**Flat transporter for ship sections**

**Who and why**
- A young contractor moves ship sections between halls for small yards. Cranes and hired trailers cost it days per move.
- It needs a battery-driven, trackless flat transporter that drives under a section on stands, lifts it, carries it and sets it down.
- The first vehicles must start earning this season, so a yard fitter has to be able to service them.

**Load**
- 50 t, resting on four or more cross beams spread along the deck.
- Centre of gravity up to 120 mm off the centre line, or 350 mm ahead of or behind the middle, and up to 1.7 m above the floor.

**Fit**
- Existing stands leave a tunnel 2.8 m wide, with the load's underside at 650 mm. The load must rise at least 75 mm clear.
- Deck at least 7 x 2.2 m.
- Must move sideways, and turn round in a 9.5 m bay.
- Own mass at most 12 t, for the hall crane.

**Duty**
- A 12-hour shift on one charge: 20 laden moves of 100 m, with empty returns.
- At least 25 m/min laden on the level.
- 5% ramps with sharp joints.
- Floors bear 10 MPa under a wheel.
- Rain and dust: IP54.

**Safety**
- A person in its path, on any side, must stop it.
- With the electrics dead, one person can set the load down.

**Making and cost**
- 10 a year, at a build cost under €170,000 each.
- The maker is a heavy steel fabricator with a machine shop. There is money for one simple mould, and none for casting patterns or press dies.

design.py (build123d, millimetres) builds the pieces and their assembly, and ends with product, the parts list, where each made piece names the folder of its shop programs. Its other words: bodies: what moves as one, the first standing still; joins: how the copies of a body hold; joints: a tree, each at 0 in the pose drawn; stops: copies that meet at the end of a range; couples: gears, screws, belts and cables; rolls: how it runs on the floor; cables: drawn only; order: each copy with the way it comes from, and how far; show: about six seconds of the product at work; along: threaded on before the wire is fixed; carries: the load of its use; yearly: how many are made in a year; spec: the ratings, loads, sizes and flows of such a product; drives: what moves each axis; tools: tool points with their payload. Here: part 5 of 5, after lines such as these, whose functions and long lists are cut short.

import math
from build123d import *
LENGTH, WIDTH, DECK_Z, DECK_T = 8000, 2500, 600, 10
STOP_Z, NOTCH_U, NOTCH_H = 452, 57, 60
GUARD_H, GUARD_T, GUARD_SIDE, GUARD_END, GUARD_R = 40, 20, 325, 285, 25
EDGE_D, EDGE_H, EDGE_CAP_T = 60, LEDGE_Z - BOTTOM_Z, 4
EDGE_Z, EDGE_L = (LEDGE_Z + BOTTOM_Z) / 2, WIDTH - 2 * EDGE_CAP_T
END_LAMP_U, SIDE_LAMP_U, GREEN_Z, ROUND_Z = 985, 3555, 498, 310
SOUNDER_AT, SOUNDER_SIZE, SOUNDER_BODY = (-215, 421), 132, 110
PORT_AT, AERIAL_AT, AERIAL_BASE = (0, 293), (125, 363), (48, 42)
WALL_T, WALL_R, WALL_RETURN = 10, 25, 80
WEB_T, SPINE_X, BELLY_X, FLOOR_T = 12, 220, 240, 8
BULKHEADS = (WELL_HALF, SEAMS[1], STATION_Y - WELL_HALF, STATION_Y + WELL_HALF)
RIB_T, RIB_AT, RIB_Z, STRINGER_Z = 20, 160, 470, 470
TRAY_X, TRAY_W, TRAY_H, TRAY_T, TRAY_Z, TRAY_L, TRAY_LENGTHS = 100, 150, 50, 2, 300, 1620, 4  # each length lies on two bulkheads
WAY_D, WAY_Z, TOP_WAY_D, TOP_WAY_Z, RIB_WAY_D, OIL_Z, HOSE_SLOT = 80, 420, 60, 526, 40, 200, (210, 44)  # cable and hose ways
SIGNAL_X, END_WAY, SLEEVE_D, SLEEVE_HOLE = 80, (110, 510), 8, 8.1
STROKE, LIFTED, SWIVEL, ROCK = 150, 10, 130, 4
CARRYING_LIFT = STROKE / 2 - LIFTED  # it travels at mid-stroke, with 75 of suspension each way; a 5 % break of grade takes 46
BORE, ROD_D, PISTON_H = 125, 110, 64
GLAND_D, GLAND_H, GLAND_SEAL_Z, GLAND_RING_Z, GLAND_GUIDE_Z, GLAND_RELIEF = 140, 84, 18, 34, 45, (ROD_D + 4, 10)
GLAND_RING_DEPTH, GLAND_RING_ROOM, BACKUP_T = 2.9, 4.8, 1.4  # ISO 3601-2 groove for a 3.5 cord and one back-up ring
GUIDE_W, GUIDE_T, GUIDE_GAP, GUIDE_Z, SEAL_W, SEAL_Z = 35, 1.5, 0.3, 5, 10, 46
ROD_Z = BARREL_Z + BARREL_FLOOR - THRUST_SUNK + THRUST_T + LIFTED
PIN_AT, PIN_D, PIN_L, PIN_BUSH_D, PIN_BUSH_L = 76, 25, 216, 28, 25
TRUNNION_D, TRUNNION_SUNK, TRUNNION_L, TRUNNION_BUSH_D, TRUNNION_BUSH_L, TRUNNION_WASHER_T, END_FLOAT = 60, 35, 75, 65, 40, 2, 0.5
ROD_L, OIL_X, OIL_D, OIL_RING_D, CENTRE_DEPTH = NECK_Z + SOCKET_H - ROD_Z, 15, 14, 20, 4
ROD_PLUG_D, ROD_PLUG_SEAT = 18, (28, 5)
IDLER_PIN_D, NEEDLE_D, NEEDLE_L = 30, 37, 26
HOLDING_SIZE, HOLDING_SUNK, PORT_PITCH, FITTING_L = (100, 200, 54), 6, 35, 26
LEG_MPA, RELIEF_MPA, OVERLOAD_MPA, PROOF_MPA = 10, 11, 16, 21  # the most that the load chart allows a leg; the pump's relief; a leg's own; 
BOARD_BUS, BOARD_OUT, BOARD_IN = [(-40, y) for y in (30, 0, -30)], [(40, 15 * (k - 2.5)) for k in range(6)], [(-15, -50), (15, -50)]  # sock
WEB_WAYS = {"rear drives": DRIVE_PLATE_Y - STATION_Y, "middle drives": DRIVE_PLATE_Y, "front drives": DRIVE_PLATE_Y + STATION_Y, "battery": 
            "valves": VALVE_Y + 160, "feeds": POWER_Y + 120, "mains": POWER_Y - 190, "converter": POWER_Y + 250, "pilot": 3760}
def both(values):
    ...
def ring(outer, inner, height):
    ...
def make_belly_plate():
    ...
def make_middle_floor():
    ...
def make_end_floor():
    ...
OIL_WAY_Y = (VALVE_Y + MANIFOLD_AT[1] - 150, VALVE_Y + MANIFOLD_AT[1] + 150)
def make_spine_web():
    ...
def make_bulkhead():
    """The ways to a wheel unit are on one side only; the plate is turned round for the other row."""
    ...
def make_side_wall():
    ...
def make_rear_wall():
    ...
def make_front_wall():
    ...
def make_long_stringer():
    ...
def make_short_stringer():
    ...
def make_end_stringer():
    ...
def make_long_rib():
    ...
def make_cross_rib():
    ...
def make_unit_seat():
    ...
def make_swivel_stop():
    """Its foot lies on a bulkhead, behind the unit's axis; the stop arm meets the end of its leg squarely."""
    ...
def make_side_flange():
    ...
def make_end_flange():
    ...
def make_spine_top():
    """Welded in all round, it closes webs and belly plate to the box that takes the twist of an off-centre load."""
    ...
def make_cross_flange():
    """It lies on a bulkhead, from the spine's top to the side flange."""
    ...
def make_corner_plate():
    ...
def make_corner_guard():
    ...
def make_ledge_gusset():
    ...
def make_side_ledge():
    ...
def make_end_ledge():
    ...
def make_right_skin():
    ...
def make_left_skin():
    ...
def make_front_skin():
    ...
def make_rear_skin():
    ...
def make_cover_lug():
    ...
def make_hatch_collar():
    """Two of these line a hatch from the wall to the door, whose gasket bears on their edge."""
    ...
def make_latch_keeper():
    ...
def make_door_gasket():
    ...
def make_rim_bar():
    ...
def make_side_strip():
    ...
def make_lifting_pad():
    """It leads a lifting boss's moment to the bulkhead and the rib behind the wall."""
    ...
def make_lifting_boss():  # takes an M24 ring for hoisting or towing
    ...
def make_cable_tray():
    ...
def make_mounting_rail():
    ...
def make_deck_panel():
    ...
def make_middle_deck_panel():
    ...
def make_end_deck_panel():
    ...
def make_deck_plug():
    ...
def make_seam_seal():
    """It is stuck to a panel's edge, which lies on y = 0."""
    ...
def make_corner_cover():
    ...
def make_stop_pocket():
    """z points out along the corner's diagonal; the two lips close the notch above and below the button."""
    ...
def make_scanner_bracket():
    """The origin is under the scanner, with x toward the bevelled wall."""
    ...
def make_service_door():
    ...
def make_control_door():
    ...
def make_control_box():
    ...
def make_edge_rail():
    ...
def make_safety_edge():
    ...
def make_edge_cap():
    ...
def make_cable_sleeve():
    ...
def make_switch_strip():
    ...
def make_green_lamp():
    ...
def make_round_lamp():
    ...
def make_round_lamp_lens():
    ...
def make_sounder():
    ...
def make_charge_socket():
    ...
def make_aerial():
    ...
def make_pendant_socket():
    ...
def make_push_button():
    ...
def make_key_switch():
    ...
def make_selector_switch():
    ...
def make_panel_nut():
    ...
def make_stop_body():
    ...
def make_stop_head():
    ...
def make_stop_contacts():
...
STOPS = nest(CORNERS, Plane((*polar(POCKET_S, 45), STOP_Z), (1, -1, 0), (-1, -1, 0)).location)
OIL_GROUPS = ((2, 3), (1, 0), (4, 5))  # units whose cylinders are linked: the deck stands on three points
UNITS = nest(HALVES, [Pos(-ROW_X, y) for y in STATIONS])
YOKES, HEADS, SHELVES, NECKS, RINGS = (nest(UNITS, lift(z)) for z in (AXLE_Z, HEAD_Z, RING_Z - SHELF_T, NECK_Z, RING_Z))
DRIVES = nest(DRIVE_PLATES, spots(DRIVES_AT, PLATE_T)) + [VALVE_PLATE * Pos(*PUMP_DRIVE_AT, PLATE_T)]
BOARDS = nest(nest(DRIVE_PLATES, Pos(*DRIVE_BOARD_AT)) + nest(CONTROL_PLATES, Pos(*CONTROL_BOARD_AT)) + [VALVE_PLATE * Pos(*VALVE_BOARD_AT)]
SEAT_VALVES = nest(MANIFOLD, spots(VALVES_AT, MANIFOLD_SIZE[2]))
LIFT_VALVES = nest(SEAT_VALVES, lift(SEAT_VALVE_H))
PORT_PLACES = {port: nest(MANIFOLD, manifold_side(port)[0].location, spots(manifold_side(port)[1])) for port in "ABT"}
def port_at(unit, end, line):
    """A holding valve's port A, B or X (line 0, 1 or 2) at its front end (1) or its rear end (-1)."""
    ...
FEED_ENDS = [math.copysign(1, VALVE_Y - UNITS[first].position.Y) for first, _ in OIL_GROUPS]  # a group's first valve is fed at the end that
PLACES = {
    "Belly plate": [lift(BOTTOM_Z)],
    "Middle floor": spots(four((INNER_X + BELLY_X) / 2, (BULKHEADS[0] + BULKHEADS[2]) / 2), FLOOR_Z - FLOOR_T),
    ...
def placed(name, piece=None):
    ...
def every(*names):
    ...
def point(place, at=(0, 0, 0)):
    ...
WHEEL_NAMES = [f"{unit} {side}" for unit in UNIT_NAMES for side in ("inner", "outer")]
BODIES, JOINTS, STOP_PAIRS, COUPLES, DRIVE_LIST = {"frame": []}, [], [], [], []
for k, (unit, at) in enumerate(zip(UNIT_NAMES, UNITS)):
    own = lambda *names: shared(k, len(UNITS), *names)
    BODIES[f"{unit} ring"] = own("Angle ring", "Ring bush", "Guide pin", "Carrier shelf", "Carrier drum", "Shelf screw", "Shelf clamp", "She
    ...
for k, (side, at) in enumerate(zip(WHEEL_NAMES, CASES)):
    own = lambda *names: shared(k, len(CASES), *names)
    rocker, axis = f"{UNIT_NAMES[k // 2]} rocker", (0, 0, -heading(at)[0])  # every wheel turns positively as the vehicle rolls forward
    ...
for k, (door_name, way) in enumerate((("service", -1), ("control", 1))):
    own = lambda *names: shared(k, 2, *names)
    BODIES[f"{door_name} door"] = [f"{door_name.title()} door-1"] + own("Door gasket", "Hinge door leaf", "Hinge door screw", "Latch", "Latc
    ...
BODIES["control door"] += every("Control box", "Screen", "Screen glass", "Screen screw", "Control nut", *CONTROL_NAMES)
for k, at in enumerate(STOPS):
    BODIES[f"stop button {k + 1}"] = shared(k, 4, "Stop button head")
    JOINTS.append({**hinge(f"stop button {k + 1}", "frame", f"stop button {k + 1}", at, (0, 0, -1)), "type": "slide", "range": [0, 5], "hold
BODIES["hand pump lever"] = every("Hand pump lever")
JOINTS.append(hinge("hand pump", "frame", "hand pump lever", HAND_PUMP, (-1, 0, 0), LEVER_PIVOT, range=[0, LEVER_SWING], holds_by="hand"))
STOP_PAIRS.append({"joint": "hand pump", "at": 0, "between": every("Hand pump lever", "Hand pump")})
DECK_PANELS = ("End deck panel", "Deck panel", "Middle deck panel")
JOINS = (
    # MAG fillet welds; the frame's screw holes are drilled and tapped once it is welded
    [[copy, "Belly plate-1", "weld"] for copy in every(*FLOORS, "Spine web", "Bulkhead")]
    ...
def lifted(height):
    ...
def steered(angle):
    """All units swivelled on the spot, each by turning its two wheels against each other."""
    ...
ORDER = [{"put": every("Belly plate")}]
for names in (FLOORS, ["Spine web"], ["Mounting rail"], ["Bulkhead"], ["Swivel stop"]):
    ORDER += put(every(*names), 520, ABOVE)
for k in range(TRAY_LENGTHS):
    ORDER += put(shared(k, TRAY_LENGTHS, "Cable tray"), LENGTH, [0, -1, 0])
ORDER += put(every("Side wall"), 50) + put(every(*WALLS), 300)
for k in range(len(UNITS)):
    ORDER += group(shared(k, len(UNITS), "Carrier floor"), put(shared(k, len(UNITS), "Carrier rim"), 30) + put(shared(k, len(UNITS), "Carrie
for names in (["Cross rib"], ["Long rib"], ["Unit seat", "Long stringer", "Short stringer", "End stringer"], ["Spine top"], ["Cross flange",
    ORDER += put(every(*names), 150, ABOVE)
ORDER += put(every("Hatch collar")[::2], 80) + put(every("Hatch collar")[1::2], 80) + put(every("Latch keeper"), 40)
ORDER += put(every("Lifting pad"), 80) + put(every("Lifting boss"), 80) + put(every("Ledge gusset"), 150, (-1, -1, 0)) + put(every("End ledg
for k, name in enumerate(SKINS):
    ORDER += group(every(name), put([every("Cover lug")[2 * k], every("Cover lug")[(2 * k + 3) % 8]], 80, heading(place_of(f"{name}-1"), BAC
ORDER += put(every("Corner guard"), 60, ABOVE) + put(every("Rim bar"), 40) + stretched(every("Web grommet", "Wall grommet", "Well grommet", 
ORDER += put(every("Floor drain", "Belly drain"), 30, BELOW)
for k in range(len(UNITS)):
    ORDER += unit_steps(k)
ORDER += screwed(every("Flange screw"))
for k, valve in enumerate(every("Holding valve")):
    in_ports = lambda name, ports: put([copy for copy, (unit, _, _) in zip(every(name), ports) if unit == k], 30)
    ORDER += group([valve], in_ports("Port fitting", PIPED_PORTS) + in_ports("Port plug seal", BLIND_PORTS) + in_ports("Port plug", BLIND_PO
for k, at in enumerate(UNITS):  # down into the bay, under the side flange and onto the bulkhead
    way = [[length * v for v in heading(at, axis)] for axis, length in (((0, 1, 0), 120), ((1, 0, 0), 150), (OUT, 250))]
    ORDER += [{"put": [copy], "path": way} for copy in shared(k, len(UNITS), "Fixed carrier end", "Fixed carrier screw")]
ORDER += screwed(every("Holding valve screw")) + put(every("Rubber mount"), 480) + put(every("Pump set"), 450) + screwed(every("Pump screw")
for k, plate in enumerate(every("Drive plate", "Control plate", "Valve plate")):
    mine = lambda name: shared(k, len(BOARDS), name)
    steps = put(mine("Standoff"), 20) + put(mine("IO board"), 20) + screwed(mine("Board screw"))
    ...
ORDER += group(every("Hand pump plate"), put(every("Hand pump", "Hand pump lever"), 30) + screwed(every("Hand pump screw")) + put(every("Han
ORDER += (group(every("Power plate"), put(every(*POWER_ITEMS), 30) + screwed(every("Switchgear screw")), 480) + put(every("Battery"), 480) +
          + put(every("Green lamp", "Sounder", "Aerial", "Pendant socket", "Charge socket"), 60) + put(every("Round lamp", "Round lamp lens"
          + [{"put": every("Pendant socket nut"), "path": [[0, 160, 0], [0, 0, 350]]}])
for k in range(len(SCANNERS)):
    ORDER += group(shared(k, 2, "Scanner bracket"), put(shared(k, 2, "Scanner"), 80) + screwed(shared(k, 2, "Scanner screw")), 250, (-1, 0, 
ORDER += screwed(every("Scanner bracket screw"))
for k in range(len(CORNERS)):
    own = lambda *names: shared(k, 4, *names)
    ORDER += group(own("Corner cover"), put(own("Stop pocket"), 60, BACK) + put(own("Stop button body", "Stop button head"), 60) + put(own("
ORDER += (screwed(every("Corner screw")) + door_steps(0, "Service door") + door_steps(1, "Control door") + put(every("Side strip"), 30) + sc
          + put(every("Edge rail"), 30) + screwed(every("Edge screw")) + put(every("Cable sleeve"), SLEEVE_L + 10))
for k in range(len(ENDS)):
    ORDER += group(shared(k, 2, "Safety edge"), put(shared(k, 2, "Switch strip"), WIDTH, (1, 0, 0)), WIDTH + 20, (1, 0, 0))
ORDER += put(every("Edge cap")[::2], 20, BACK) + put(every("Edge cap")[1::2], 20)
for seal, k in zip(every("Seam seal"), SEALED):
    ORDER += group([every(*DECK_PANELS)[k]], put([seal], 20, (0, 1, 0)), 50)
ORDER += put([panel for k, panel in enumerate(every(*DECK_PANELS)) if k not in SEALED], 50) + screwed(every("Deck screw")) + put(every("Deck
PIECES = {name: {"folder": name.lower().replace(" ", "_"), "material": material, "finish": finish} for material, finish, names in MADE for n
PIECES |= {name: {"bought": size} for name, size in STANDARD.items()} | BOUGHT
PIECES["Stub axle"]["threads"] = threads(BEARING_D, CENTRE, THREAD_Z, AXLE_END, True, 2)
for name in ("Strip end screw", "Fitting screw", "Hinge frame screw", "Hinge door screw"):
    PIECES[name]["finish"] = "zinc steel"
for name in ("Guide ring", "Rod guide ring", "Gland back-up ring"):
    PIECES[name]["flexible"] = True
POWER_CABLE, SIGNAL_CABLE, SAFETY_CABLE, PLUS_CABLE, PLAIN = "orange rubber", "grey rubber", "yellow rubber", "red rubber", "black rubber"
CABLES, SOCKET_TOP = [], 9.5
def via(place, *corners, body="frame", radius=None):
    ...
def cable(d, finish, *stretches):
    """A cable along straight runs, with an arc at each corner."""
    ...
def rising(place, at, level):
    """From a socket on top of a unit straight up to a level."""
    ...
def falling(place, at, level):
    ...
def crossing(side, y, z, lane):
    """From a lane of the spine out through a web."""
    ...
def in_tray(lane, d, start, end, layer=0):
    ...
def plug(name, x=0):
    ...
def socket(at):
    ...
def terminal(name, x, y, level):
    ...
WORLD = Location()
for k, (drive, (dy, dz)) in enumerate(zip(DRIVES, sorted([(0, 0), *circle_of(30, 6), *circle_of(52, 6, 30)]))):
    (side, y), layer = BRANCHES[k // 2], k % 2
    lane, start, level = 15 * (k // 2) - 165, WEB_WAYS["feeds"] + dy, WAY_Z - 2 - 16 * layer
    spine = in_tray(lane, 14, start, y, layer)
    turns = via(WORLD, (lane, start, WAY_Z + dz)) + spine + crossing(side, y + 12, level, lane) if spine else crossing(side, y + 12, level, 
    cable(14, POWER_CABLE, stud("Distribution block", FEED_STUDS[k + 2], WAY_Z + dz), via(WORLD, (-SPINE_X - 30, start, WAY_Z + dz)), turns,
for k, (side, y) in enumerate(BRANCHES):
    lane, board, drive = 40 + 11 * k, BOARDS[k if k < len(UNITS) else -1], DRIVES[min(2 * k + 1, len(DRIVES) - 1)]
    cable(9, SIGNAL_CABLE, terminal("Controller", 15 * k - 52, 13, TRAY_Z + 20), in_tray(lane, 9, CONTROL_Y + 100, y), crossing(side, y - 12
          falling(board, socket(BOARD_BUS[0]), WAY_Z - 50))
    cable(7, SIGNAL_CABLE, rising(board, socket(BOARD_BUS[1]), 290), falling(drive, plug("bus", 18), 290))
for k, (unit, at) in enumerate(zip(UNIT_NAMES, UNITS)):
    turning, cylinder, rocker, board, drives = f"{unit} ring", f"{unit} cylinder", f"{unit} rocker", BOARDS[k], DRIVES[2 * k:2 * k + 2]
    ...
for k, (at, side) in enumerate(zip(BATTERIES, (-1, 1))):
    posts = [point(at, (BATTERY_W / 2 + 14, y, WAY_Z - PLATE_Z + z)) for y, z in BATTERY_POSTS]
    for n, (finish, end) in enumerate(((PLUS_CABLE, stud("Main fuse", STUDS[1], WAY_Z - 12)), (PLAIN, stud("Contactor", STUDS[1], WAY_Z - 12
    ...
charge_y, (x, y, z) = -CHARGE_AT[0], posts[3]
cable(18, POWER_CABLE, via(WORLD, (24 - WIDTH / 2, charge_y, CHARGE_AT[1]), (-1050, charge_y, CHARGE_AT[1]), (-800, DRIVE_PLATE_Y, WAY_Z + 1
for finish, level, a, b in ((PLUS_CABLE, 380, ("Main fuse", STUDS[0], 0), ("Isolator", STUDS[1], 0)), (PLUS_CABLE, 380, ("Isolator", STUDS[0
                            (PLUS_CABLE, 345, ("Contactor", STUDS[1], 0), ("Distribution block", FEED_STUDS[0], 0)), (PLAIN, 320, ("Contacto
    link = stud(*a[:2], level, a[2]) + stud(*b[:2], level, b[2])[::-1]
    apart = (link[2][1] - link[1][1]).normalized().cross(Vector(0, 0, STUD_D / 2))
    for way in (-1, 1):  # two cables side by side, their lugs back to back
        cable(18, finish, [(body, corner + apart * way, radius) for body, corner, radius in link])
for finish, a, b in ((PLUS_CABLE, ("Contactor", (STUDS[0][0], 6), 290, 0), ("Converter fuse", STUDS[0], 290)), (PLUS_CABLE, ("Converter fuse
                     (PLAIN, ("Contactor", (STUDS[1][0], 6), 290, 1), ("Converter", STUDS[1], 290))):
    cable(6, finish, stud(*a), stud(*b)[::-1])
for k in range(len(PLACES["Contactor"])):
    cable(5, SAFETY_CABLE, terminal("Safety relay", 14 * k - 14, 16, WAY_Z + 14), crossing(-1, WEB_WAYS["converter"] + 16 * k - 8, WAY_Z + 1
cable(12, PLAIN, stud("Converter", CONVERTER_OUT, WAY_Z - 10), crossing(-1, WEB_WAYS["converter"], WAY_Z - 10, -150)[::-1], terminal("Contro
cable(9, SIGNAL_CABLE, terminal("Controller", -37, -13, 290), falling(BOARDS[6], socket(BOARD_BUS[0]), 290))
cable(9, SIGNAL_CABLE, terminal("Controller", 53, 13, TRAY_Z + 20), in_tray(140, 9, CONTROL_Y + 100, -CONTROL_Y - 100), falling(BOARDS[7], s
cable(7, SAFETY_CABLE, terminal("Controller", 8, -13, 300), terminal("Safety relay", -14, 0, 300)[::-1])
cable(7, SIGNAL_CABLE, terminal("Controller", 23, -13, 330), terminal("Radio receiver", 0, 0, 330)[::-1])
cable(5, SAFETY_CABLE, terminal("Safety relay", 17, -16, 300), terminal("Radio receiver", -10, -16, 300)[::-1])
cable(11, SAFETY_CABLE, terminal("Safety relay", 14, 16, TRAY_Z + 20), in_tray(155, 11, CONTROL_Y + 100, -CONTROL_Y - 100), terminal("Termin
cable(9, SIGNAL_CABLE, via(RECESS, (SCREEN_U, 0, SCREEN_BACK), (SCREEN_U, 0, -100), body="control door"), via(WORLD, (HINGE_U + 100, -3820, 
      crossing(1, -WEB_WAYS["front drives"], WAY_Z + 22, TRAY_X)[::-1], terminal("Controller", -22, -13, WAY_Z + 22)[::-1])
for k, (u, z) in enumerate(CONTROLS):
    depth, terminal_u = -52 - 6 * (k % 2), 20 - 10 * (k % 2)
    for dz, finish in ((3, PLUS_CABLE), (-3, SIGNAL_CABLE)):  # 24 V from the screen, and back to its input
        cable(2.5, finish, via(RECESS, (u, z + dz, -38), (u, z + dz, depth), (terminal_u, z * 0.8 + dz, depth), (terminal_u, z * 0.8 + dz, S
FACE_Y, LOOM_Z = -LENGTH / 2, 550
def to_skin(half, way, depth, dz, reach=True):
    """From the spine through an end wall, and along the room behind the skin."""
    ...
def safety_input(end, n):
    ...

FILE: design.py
for end, half in enumerate(HALVES):
    for n, way in enumerate((-1, 1)):
        for m, (z, back, depth, over) in enumerate(((GREEN_Z, 0, 32, GREEN_Z), (ROUND_Z, 26, 48, 400))):
            u, x, y = way * END_LAMP_U, way * (WIDTH / 2 - depth), FACE_Y + depth
            cable(5, SIGNAL_CABLE, rising(BOARDS[6 + end], socket(BOARD_OUT[2 * n + m]), 470), to_skin(half, way, depth, -5), via(half, (u - 3 * way, y, z), (u - 3 * way, FACE_Y + back, z)))
            cable(5, SIGNAL_CABLE, via(half, (u + 3 * way, FACE_Y + back, z), (u + 3 * way, y, z), (way * 1055, y, over), (x, FACE_Y + 195, over), (x, -SIDE_LAMP_U, z), (way * (WIDTH / 2 - back), -SIDE_LAMP_U, z)))
        cable(6, SAFETY_CABLE, safety_input(end, n), to_skin(half, way, 32, 8), via(half, (way * 1050, FACE_Y + 32, LOOM_Z + 8)), via(STOPS[2 * end + n], (0, LOOM_Z + 8 - STOP_Z, -80), (0, 0, -80), (0, 0, -47)))
    cable(6, SAFETY_CABLE, safety_input(end, 2), to_skin(half, 1, 46, 8), via(half, (1060, FACE_Y + 46, LOOM_Z + 8)), falling(PLACES["Scanner"][end], (50, -25, 62), LOOM_Z + 8))
    cable(4, SAFETY_CABLE, safety_input(end, 3), via(half, (60, FACE_Y + 120, 400), (0, FACE_Y + 120, EDGE_Z), (0, FACE_Y - 8, EDGE_Z)))
cable(5, SIGNAL_CABLE, rising(BOARDS[6], socket(BOARD_OUT[4]), 470), to_skin(WORLD, -1, 26, 18, False), via(REAR, (SOUNDER_AT[0], END_WAY[1] + 18, -26), (SOUNDER_AT[0], SOUNDER_AT[1] + SOUNDER_BODY / 2, -26)))
for d, finish, inlet, (u, dz) in ((6, SIGNAL_CABLE, ("Controller", -7, -13), (0, 5)), (5, SAFETY_CABLE, ("Safety relay", 6, -16), (5, -2)), (8, PLUS_CABLE, ("Controller", -52, 0), (-4, -2))):  # pendant, its stop, rescue feed
    u, z = PORT_AT[0] + u, PORT_AT[1] + dz
    cable(d, finish, terminal(*inlet, z + 10), via(REAR, (u, z, -200), (u, z, -22)))
cable(4, PLAIN, terminal("Radio receiver", 20, -13, 470), to_skin(WORLD, 1, 36, -18, False), via(REAR, (*AERIAL_AT, -36), (*AERIAL_AT, 0)))

# Hydraulics: three groups of two cylinders, each with a lifting and a return hose; the hoses stand among the cables
PUMP_SET, HOSE_D, PILOT_HOSE_D, PILOT_LANE = PLACES["Pump set"][0], 12, 8, 167
cable(14, POWER_CABLE, rising(DRIVES[-1], plug("motor"), 440), via(PUMP_SET, (290, -200, 270)), falling(PUMP_SET, (0, -200, 205), 440))

for k, (at, y) in enumerate((at, y) for at in LIFT_VALVES for y in both([66])):
    cable(6, SIGNAL_CABLE, rising(at, (0, y, 70), 366 + 7 * k), falling(BOARDS[-1], socket(BOARD_OUT[k]), 366 + 7 * k))
for k, at in enumerate(SEAT_VALVES):
    way = via(UNITS[1], *[(SIGNAL_X + 8 * (k - 1), BULKHEADS[1] + y, TOP_WAY_Z) for y in (60, -60)])
    cable(6, SIGNAL_CABLE, rising(at, SEAT_VALVE_PLUG, TOP_WAY_Z), way, falling(BOARDS[1], socket(BOARD_OUT[k + 1]), TOP_WAY_Z))
for fitting, (y, z) in zip(PLACES["Hose fitting"][-2:], ((-65, 110), (-75, 230))):
    cable(HOSE_D, PLAIN, via(fitting, (0, 0, FITTING_L), (0, 0, FITTING_L + 70)), via(PUMP_SET, (200, y, z), (140, y, z)))


def to_cylinder(unit, end, line, lane, level):
    """Up from a level in the spine, through the web and out to a holding valve's port."""
    (x, y, z), middle = point(port_at(unit, end, line), (0, 0, FITTING_L)), UNITS[unit].position
    side, (dy, dz) = math.copysign(1, x), ((6.5, 0), (19, 0), (9, 14))[line]
    way_y = middle.Y + end * dy
    return via(WORLD, (lane, way_y, level), (lane, way_y, z + dz), (side * (SPINE_X + 40), way_y, z + dz), (middle.X - side * (RIB_AT + 40), y, z), (x, y, z))


for line, port in enumerate("AB"):
    level = OIL_Z + 27 * line - 13
    for k, (fitting, lane, (first, last), end) in enumerate(zip(PORT_PLACES[port], (-18, -6, 6), OIL_GROUPS, FEED_ENDS)):
        x, y, z = point(fitting, (0, 0, FITTING_L))
        way_y = OIL_WAY_Y[line] + 14 * (k - 1) * (1 - 2 * line)
        cable(HOSE_D, PLAIN, via(WORLD, (x, y, z), (x, way_y, z), (-SPINE_X - 40, way_y, level), (lane, way_y, level)), to_cylinder(first, end, line, lane, level))
        out, back = to_cylinder(first, -end, line, 3 * lane, level), to_cylinder(last, 1, line, 3 * lane, level)
        cable(HOSE_D, PLAIN, out[:1:-1] + back[2:] if k == 0 else out[::-1] + back)  # the link joins A to A and B to B

# The pilot line goes from the hand pump forward through the left-hand holding valves, and back through the right-hand ones
outlet = via(PLACES["Hand pump fitting"][0], (0, 0, FITTING_L), (0, 0, FITTING_L + 40))
out = outlet + crossing(1, -WEB_WAYS["pilot"], WAY_Z, PILOT_LANE)[::-1] + via(WORLD, (PILOT_LANE, -WEB_WAYS["front drives"], TRAY_Z + TRAY_H))
for k, at in enumerate(UNITS):
    end = math.copysign(1, at.position.X)
    inlet = to_cylinder(k, end, 2, PILOT_LANE, TOP_WAY_Z)[1:]
    spine = in_tray(PILOT_LANE, PILOT_HOSE_D, out[-1][1].Y, inlet[0][1].Y, end > 0)
    cable(PILOT_HOSE_D, PLAIN, out + spine + inlet if spine else out[:-1] + inlet[1:])
    out = to_cylinder(k, -end, 2, PILOT_LANE, TOP_WAY_Z)[:0:-1]

if __name__ == "__main__":
    assembly = Compound(children=[
        *placed("Belly plate", make_belly_plate()),  # Belly plate
        *placed("Middle floor", make_middle_floor()),  # Middle floor
        *placed("End floor", make_end_floor()),  # End floor
        *placed("Spine web", make_spine_web()),  # Spine web
        *placed("Bulkhead", make_bulkhead()),  # Bulkhead
        *placed("Swivel stop", make_swivel_stop()),  # Swivel stop
        *placed("Side wall", make_side_wall()),  # Side wall
        *placed("Rear wall", make_rear_wall()),  # Rear wall
        *placed("Front wall", make_front_wall()),  # Front wall
        *placed("Long stringer", make_long_stringer()),  # Long stringer
        *placed("Short stringer", make_short_stringer()),  # Short stringer
        *placed("End stringer", make_end_stringer()),  # End stringer
        *placed("Long rib", make_long_rib()),  # Long rib
        *placed("Cross rib", make_cross_rib()),  # Cross rib
        *placed("Unit seat", make_unit_seat()),  # Unit seat
        *placed("Side flange", make_side_flange()),  # Side flange
        *placed("End flange", make_end_flange()),  # End flange
        *placed("Spine top", make_spine_top()),  # Spine top
        *placed("Cross flange", make_cross_flange()),  # Cross flange
        *placed("Corner plate", make_corner_plate()),  # Corner plate
        *placed("Corner guard", make_corner_guard()),  # Corner guard
        *placed("Ledge gusset", make_ledge_gusset()),  # Ledge gusset
        *placed("Side ledge", make_side_ledge()),  # Side ledge
        *placed("End ledge", make_end_ledge()),  # End ledge
        *placed("Left skin", make_left_skin()),  # Left skin
        *placed("Right skin", make_right_skin()),  # Right skin
        *placed("Rear skin", make_rear_skin()),  # Rear skin
        *placed("Front skin", make_front_skin()),  # Front skin
        *placed("Cover lug", make_cover_lug()),  # Cover lug
        *placed("Hatch collar", make_hatch_collar()),  # Hatch collar
        *placed("Latch keeper", make_latch_keeper()),  # Latch keeper
        *placed("Rim bar", make_rim_bar()),  # Rim bar
        *placed("Lifting pad", make_lifting_pad()),  # Lifting pad
        *placed("Lifting boss", make_lifting_boss()),  # Lifting boss
        *placed("Cable tray", make_cable_tray()),  # Cable tray
        *placed("Mounting rail", make_mounting_rail()),  # Mounting rail
        *placed("End deck panel", make_end_deck_panel()),  # End deck panel
        *placed("Deck panel", make_deck_panel()),  # Deck panel
        *placed("Middle deck panel", make_middle_deck_panel()),  # Middle deck panel
        *placed("Deck screw"),  # Deck screw
        *placed("Deck plug", make_deck_plug()),  # Deck plug
        *placed("Seam seal", make_seam_seal()),  # Seam seal
        *placed("Side strip", make_side_strip()),  # Side strip
        *placed("Strip screw"),  # Strip screw
        *placed("Strip end screw"),  # Strip end screw
        *placed("Edge rail", make_edge_rail()),  # Edge rail
        *placed("Cable sleeve", make_cable_sleeve()),  # Cable sleeve
        *placed("Safety edge", make_safety_edge()),  # Safety edge
        *placed("Switch strip", make_switch_strip()),  # Switch strip
        *placed("Edge screw"),  # Edge screw
        *placed("Edge cap", make_edge_cap()),  # Edge cap
        *placed("Corner cover", make_corner_cover()),  # Corner cover
        *placed("Corner screw"),  # Corner screw
        *placed("Stop pocket", make_stop_pocket()),  # Stop pocket
        *placed("Stop button body", make_stop_body()),  # Stop button body
        *placed("Stop button head", make_stop_head()),  # Stop button head
        *placed("Stop button contacts", make_stop_contacts()),  # Stop button contacts
        *placed("Stop button nut", make_panel_nut()),  # Stop button nut
        *placed("Scanner bracket", make_scanner_bracket()),  # Scanner bracket
        *placed("Scanner", make_scanner()),  # Scanner
        *placed("Scanner screw"),  # Scanner screw
        *placed("Scanner bracket screw"),  # Scanner bracket screw
        *placed("Green lamp", make_green_lamp()),  # Green lamp
        *placed("Round lamp", make_round_lamp()),  # Round lamp
        *placed("Round lamp lens", make_round_lamp_lens()),  # Round lamp lens
        *placed("Sounder", make_sounder()),  # Sounder
        *placed("Aerial", make_aerial()),  # Aerial
        *placed("Pendant socket", make_pendant_socket()),  # Pendant socket
        *placed("Charge socket", make_charge_socket()),  # Charge socket
        *placed("Fitting screw"),  # Fitting screw
        *placed("Service door", make_service_door()),  # Service door
        *placed("Control door", make_control_door()),  # Control door
        *placed("Door gasket", make_door_gasket()),  # Door gasket
        *placed("Hinge frame leaf", make_hinge_frame_leaf()),  # Hinge frame leaf
        *placed("Hinge door leaf", make_hinge_door_leaf()),  # Hinge door leaf
        *placed("Hinge frame screw"),  # Hinge frame screw
        *placed("Hinge door screw"),  # Hinge door screw
        *placed("Latch", make_latch()),  # Latch
        *placed("Latch handle", make_latch_handle()),  # Latch handle
        *placed("Latch cam", make_latch_cam()),  # Latch cam
        *placed("Latch screw"),  # Latch screw
        *placed("Control box", make_control_box()),  # Control box
        *placed("Screen", make_screen()),  # Screen
        *placed("Screen glass", make_screen_glass()),  # Screen glass
        *placed("Screen screw"),  # Screen screw
        *placed("Black button", make_push_button()),  # Black button
        *placed("Green button", make_push_button()),  # Green button
        *placed("White button", make_push_button()),  # White button
        *placed("Key switch", make_key_switch()),  # Key switch
        *placed("Mode switch", make_selector_switch()),  # Mode switch
        *placed("Control nut", make_panel_nut()),  # Control nut
        *placed("Pendant socket nut", make_panel_nut()),  # Pendant socket nut
        *placed("Top flange", make_top_flange()),  # Top flange
        *placed("Flange screw"),  # Flange screw
        *placed("Flange dowel"),  # Flange dowel
        *placed("Piston rod", make_piston_rod()),  # Piston rod
        *placed("Rod screw"),  # Rod screw
        *placed("Rod dowel"),  # Rod dowel
        *placed("Rod plug seal", plug_seal(ROD_PLUG_D)),  # Rod plug seal
        *placed("Rod plug", make_rod_plug()),  # Rod plug
        *placed("Port O-ring"),  # Port O-ring
        *placed("Guide ring", ring(BORE - 0.02, PISTON_GUIDE[0], GUIDE_W - 0.2)),  # Guide ring
        *placed("Piston seal", make_piston_seal()),  # Piston seal
        *placed("Circlip", make_circlip()),  # Circlip
        *placed("Holding valve", make_holding_valve()),  # Holding valve
        *placed("Holding valve screw"),  # Holding valve screw
        *placed("Port fitting", make_hose_fitting()),  # Port fitting
        *placed("Port plug seal", plug_seal(14)),  # Port plug seal
        *placed("Port plug", make_screw_plug()),  # Port plug
        *placed("Encoder bracket", make_encoder_bracket()),  # Encoder bracket
        *placed("Encoder", make_encoder()),  # Encoder
        *placed("Encoder shaft", make_encoder_shaft()),  # Encoder shaft
        *placed("Encoder bracket screw"),  # Encoder bracket screw
        *placed("Encoder screw"),  # Encoder screw
        *placed("Encoder pinion", make_encoder_pinion()),  # Encoder pinion
        *placed("Encoder set screw"),  # Encoder set screw
        *placed("Angle ring", make_angle_ring()),  # Angle ring
        *placed("Ring bush", make_ring_bush()),  # Ring bush
        *placed("Guide pin", make_guide_pin()),  # Guide pin
        *placed("Barrel", make_barrel()),  # Barrel
        *placed("Thrust washer", make_thrust_washer()),  # Thrust washer
        *placed("Gland", make_gland()),  # Gland
        *placed("Gland O-ring"),  # Gland O-ring
        *placed("Gland back-up ring", ring(GLAND_D, GLAND_RING[0], BACKUP_T)),  # Gland back-up ring
        *placed("Rod seal", make_rod_seal()),  # Rod seal
        *placed("Rod guide ring", ring(GLAND_GUIDE[0], ROD_D + 0.02, GUIDE_W - 0.2)),  # Rod guide ring
        *placed("Head plate", make_head_plate()),  # Head plate
        *placed("Wiper", make_wiper()),  # Wiper
        *placed("Pin bush", ring(PIN_BUSH_D, PIN_D + 0.02, PIN_BUSH_L)),  # Pin bush
        *placed("Head screw"),  # Head screw
        *placed("Tie screw"),  # Tie screw
        *placed("Height sensor", make_height_sensor()),  # Height sensor
        *placed("Height sensor screw"),  # Height sensor screw
        *placed("Carrier shelf", make_carrier_shelf()),  # Carrier shelf
        *placed("Carrier drum", make_carrier_drum()),  # Carrier drum
        *placed("Carrier rim", make_carrier_rim()),  # Carrier rim
        *placed("Carrier floor", make_carrier_floor()),  # Carrier floor
        *placed("Carrier lid", make_carrier_lid()),  # Carrier lid
        *placed("Shelf screw"),  # Shelf screw
        *placed("Fixed carrier end", make_carrier_end()),  # Fixed carrier end
        *placed("Fixed carrier screw"),  # Fixed carrier screw
        *placed("Shelf clamp", make_carrier_clamp()),  # Shelf clamp
        *placed("Shelf clamp screw"),  # Shelf clamp screw
        *placed("Arm clamp", make_carrier_clamp()),  # Arm clamp
        *placed("Arm clamp screw"),  # Arm clamp screw
        *placed("Yoke", make_yoke()),  # Yoke
        *placed("Trunnion", make_trunnion()),  # Trunnion
        *placed("Trunnion washer", ring(90, TRUNNION_D + 0.4, TRUNNION_WASHER_T)),  # Trunnion washer
        *placed("Rock stop", make_rock_stop()),  # Rock stop
        *placed("Cross plate", make_cross_plate()),  # Cross plate
        *placed("Stop arm", make_stop_arm()),  # Stop arm
        *placed("Stop arm screw"),  # Stop arm screw
        *placed("Trunnion bush", ring(TRUNNION_BUSH_D, TRUNNION_D + 0.02, TRUNNION_BUSH_L)),  # Trunnion bush
        *placed("Grease nipple", make_grease_nipple()),  # Grease nipple
        *placed("Side case", make_side_case()),  # Side case
        *placed("Stub axle", make_stub_axle()),  # Stub axle
        *placed("Wheel core", make_wheel_core()),  # Wheel core
        *placed("Tread", make_tread()),  # Tread
        *placed("V-ring", make_v_ring()),  # V-ring
        *placed("Case screw"),  # Case screw
        *placed("Case dowel"),  # Case dowel
        *placed("Axle screw"),  # Axle screw
        *placed("Idler pin", make_idler_pin()),  # Idler pin
        *placed("Idler gear", make_idler_gear()),  # Idler gear
        *placed("Needle bearing", ring(NEEDLE_D, IDLER_PIN_D + 0.02, NEEDLE_L)),  # Needle bearing
        *placed("Reducer", make_reducer()),  # Reducer
        *placed("Reducer output", make_reducer_output()),  # Reducer output
        *placed("Reducer input", make_reducer_input()),  # Reducer input
        *placed("Reducer screw"),  # Reducer screw
        *placed("Key", make_key()),  # Key
        *placed("Pinion", make_pinion()),  # Pinion
        *placed("Pinion set screw"),  # Pinion set screw
        *placed("Motor", make_motor()),  # Motor
        *placed("Motor rotor", make_motor_rotor()),  # Motor rotor
        *placed("Motor screw"),  # Motor screw
        *placed("Collar screw"),  # Collar screw
        *placed("Case cover", make_case_cover()),  # Case cover
        *placed("Case cover screw"),  # Case cover screw
        *placed("Case nipple", make_case_nipple()),  # Case nipple
        *placed("Wheel guard", make_wheel_guard()),  # Wheel guard
        *placed("Wheel guard screw"),  # Wheel guard screw
        *placed("Bearing cup", make_bearing_cup()),  # Bearing cup
        *placed("Bearing cone", make_bearing_cone()),  # Bearing cone
        *placed("Lock nut", make_lock_nut()),  # Lock nut
        *placed("Wheel gear", make_wheel_gear()),  # Wheel gear
        *placed("Gear screw"),  # Gear screw
        *placed("Gear dowel"),  # Gear dowel
        *placed("Hub cap", make_hub_cap()),  # Hub cap
        *placed("Cap O-ring"),  # Cap O-ring
        *placed("Cap screw"),  # Cap screw
        *placed("Drive plate", make_drive_plate()),  # Drive plate
        *placed("Control plate", make_control_plate()),  # Control plate
        *placed("Valve plate", make_valve_plate()),  # Valve plate
        *placed("Power plate", make_power_plate()),  # Power plate
        *placed("Battery", make_battery()),  # Battery
        *placed("Plate screw"),  # Plate screw
        *placed("Rubber mount", make_rubber_mount()),  # Rubber mount
        *placed("Pump set", make_pump_set()),  # Pump set
        *placed("Pump screw"),  # Pump screw
        *placed("Servo drive", make_servo_drive()),  # Servo drive
        *placed("Drive screw"),  # Drive screw
        *placed("IO board", make_io_board()),  # IO board
        *placed("Standoff", make_standoff()),  # Standoff
        *placed("Board screw"),  # Board screw
        *placed("Manifold", make_manifold()),  # Manifold
        *placed("Manifold screw"),  # Manifold screw
        *placed("Seat valve", make_seat_valve()),  # Seat valve
        *placed("Lift valve", make_lift_valve()),  # Lift valve
        *placed("Lift valve screw"),  # Lift valve screw
        *placed("Hose fitting", make_hose_fitting()),  # Hose fitting
        *placed("Manifold plug seal", plug_seal(14)),  # Manifold plug seal
        *placed("Manifold plug", make_screw_plug()),  # Manifold plug
        *placed("Hand pump plate", make_hand_pump_plate()),  # Hand pump plate
        *placed("Hand pump", make_hand_pump()),  # Hand pump
        *placed("Hand pump lever", make_hand_pump_lever()),  # Hand pump lever
        *placed("Hand pump screw"),  # Hand pump screw
        *placed("Hand pump fitting", make_hose_fitting()),  # Hand pump fitting
        *placed("Isolator", make_isolator()),  # Isolator
        *placed("Main fuse", make_main_fuse()),  # Main fuse
        *placed("Contactor", make_contactor()),  # Contactor
        *placed("Converter fuse", make_converter_fuse()),  # Converter fuse
        *placed("Converter", make_converter()),  # Converter
        *placed("Distribution block", make_distribution_block()),  # Distribution block
        *placed("Switchgear screw"),  # Switchgear screw
        *placed("DIN rail", make_din_rail()),  # DIN rail
        *placed("DIN rail screw"),  # DIN rail screw
        *placed("Controller", rail_module("Controller")),  # Controller
        *placed("Safety relay", rail_module("Safety relay")),  # Safety relay
        *placed("Radio receiver", rail_module("Radio receiver")),  # Radio receiver
        *placed("Terminal strip", rail_module("Terminal strip")),  # Terminal strip
        *placed("Web grommet", grommet(WAY_D, WEB_T)),  # Web grommet
        *placed("Wall grommet", grommet(WAY_D, WALL_T)),  # Wall grommet
        *placed("Well grommet", grommet(TOP_WAY_D, WEB_T)),  # Well grommet
        *placed("Rib grommet", grommet(RIB_WAY_D, RIB_T)),  # Rib grommet
        *placed("Socket grommet", grommet(TOP_WAY_D, WALL_T)),  # Socket grommet
        *placed("Floor drain", drain(FLOOR_T)),  # Floor drain
        *placed("Belly drain", drain(WEB_T)),  # Belly drain
    ])


product = {
    "name": "OmniTitan 50 t flat transporter",
    "yearly": 10,
    "pieces": PIECES,
    "bodies": BODIES,
    "joins": JOINS,
    "joints": JOINTS,
    "stops": STOP_PAIRS,
    "couples": COUPLES,
    "drives": DRIVE_LIST,
    # With its units swivelled it also runs sideways, diagonally and on the spot
    "rolls": {"along": [0, 1, 0], "wheels": [[f"{side} wheel", tread] for side, tread in zip(WHEEL_NAMES, every("Tread"))]},
    "tools": [{"on": "Middle deck panel-2", "at": [0, 0, DECK_Z], "payload_kg": 50000}],
    "carries": [{"on": every(*DECK_PANELS), "newtons": 490500}],
    # 76.8 V, both poles insulated from the frame: two 200 Ah packs in parallel, each fused 250 A, 95 mm2 -> 500 A fuse -> twin 95 mm2 links through the isolator and a contactor in each pole
    #   -> distribution block -> a 2 x 10 mm2 feed, fused 63 A, to each of the thirteen drives. All power cables are rated 90 C. The charging socket goes to the right-hand pack.
    #   A wheel drive takes 31 A at rated load and is limited to 62 A, the reducer's peak. The controller holds the sum to 480 A, which gives peak torque on all wheels up to 19 m/min;
    #   50 t up a 5 % slope at 20 m/min take 200 A. The pump's drive takes 31 A under 50 t and 43 A at relief, and runs only while the vehicle stands.
    # 24 V, 35 A: converter, fed ahead of the contactors through its 20 A fuse -> controller's fused outlets -> a bus cable (24 V, CAN, two stop channels) to each of the nine IO boards, and on to the drives.
    #   With the supply dead, a 24 V rescue feed on the pendant socket works the valves and the brakes: the load is let down, and the vehicle towed by its lifting bosses.
    # Wheel motor and its brake: its drive's motor plug, 3 x 6 + 2 x 0.75 mm2, through the carrier. Motor encoder: that drive's encoder plug, through the carrier.
    # Unit's IO board: holding valve on output 1, stroke sensor (through the carrier) and pressure transducer on the analogue inputs, swivel encoder on the bus.
    #   The left middle unit's also has the three seat valves, on outputs 2 to 4.
    # Valve board: the six coils of the lift valves on its outputs, the pump's drive on the bus. End boards: lamps on outputs 1 to 4, the sounder on the rear one's output 5.
    # Safety relay: four stop buttons, two edges and two scanners (the front ones by the terminal strip), the radio's stop and the pendant's, each on a cable of its own. It drops both contactors and both
    #   stop channels (24 V while running). Either channel takes the drives' torque away and, by its own relay on each board, the valves' supply, so that brakes, holding and seat valves close;
    #   lamps and sounder take their plus ahead of these relays and stay on. Screen, buttons, pendant, radio and both packs report to the controller.
    # Oil: 50 t on the middle need 80 bar. In travel the holding valves are open and each pair shares its load, which stands on the pair's seat valve; that opens only to lift or lower.
    #   A burst hose trips the hose-burst valves in the blocks. Each leg gives way at 160 bar.
    # Load chart: the transducers weigh the load as it comes on, and the controller lifts and drives only while no leg has more than 100 bar (123 kN, 6.25 t a wheel) and each of the
    #   three pairs keeps a quarter of the gross weight. So 50 t may stand 140 off the centre line, or 410 ahead of or behind the middle; the pump's 110 bar can't lift them beyond 210 to the side.
    #   With the gross centre of gravity at most 1500 up, a sideways stop on the 5 % slope adds 194 to those 117, and the three-point support ends at 467: a factor of 1.5 against tipping.
    #   The spine's box then takes the twist, and a deck screw about 3 kN of shear. Full speed is given only within 25 of the carrying height, and creep speed elsewhere.
    # Lowering by hand: a few strokes of the pump behind the control door open the lowering valves of all six legs, with no current, coil or board. Each leg drains 1 L/min through B
    #   and the lift valve's open centre, so the deck sinks level at 80 mm/min; opening the pump's release valve stops it.
    "cables": CABLES,

    "order": ORDER,
    "show": [
        {"light": True, "seconds": 0.2},
        {"move": {"roll": 1500}, "seconds": 1.3},
        {"move": lifted(STROKE - LIFTED), "seconds": 0.9},
        {"move": lifted(CARRYING_LIFT), "seconds": 0.5},
        {"move": {"roll": 0}, "seconds": 1.3},
        {"move": steered(90), "seconds": 0.9},
        {"move": steered(0), "seconds": 0.8},
        {"move": lifted(0), "seconds": 0.6},
    ],
    "spec": {
        "size": [WIDTH + 2 * GUARD_T, LENGTH + 2 * EDGE_D, DECK_Z],
        "grams": 10_000_000,
        "volts": 76.8, "run_hours": 12,
        # The deck is bedded on its flanges and webs in non-setting sealant and has a foam seal in each seam; the bays have one-way drains, and the boards are varnished.
        "ip": 54,  # the gear cases are closed with flange sealant and packed with grease
        "loads": [{"in": "Barrel-1", "bar": 10 * PROOF_MPA}],
        "flows": [{"of": "oil", "bar": 10 * OVERLOAD_MPA, "in": point(NECKS[0], (*hole, FLANGE_TOP - 3)), "out": point(UNITS[0], at), "bore": 5}
                  for hole, at in zip(OIL_HOLES, ((-OIL_X, 0, ROD_Z - LIFTED / 2), ((ROD_D + BORE) / 4, 0, ROD_Z + PISTON_H + 5)))],  # under the piston, and above it
    },
}
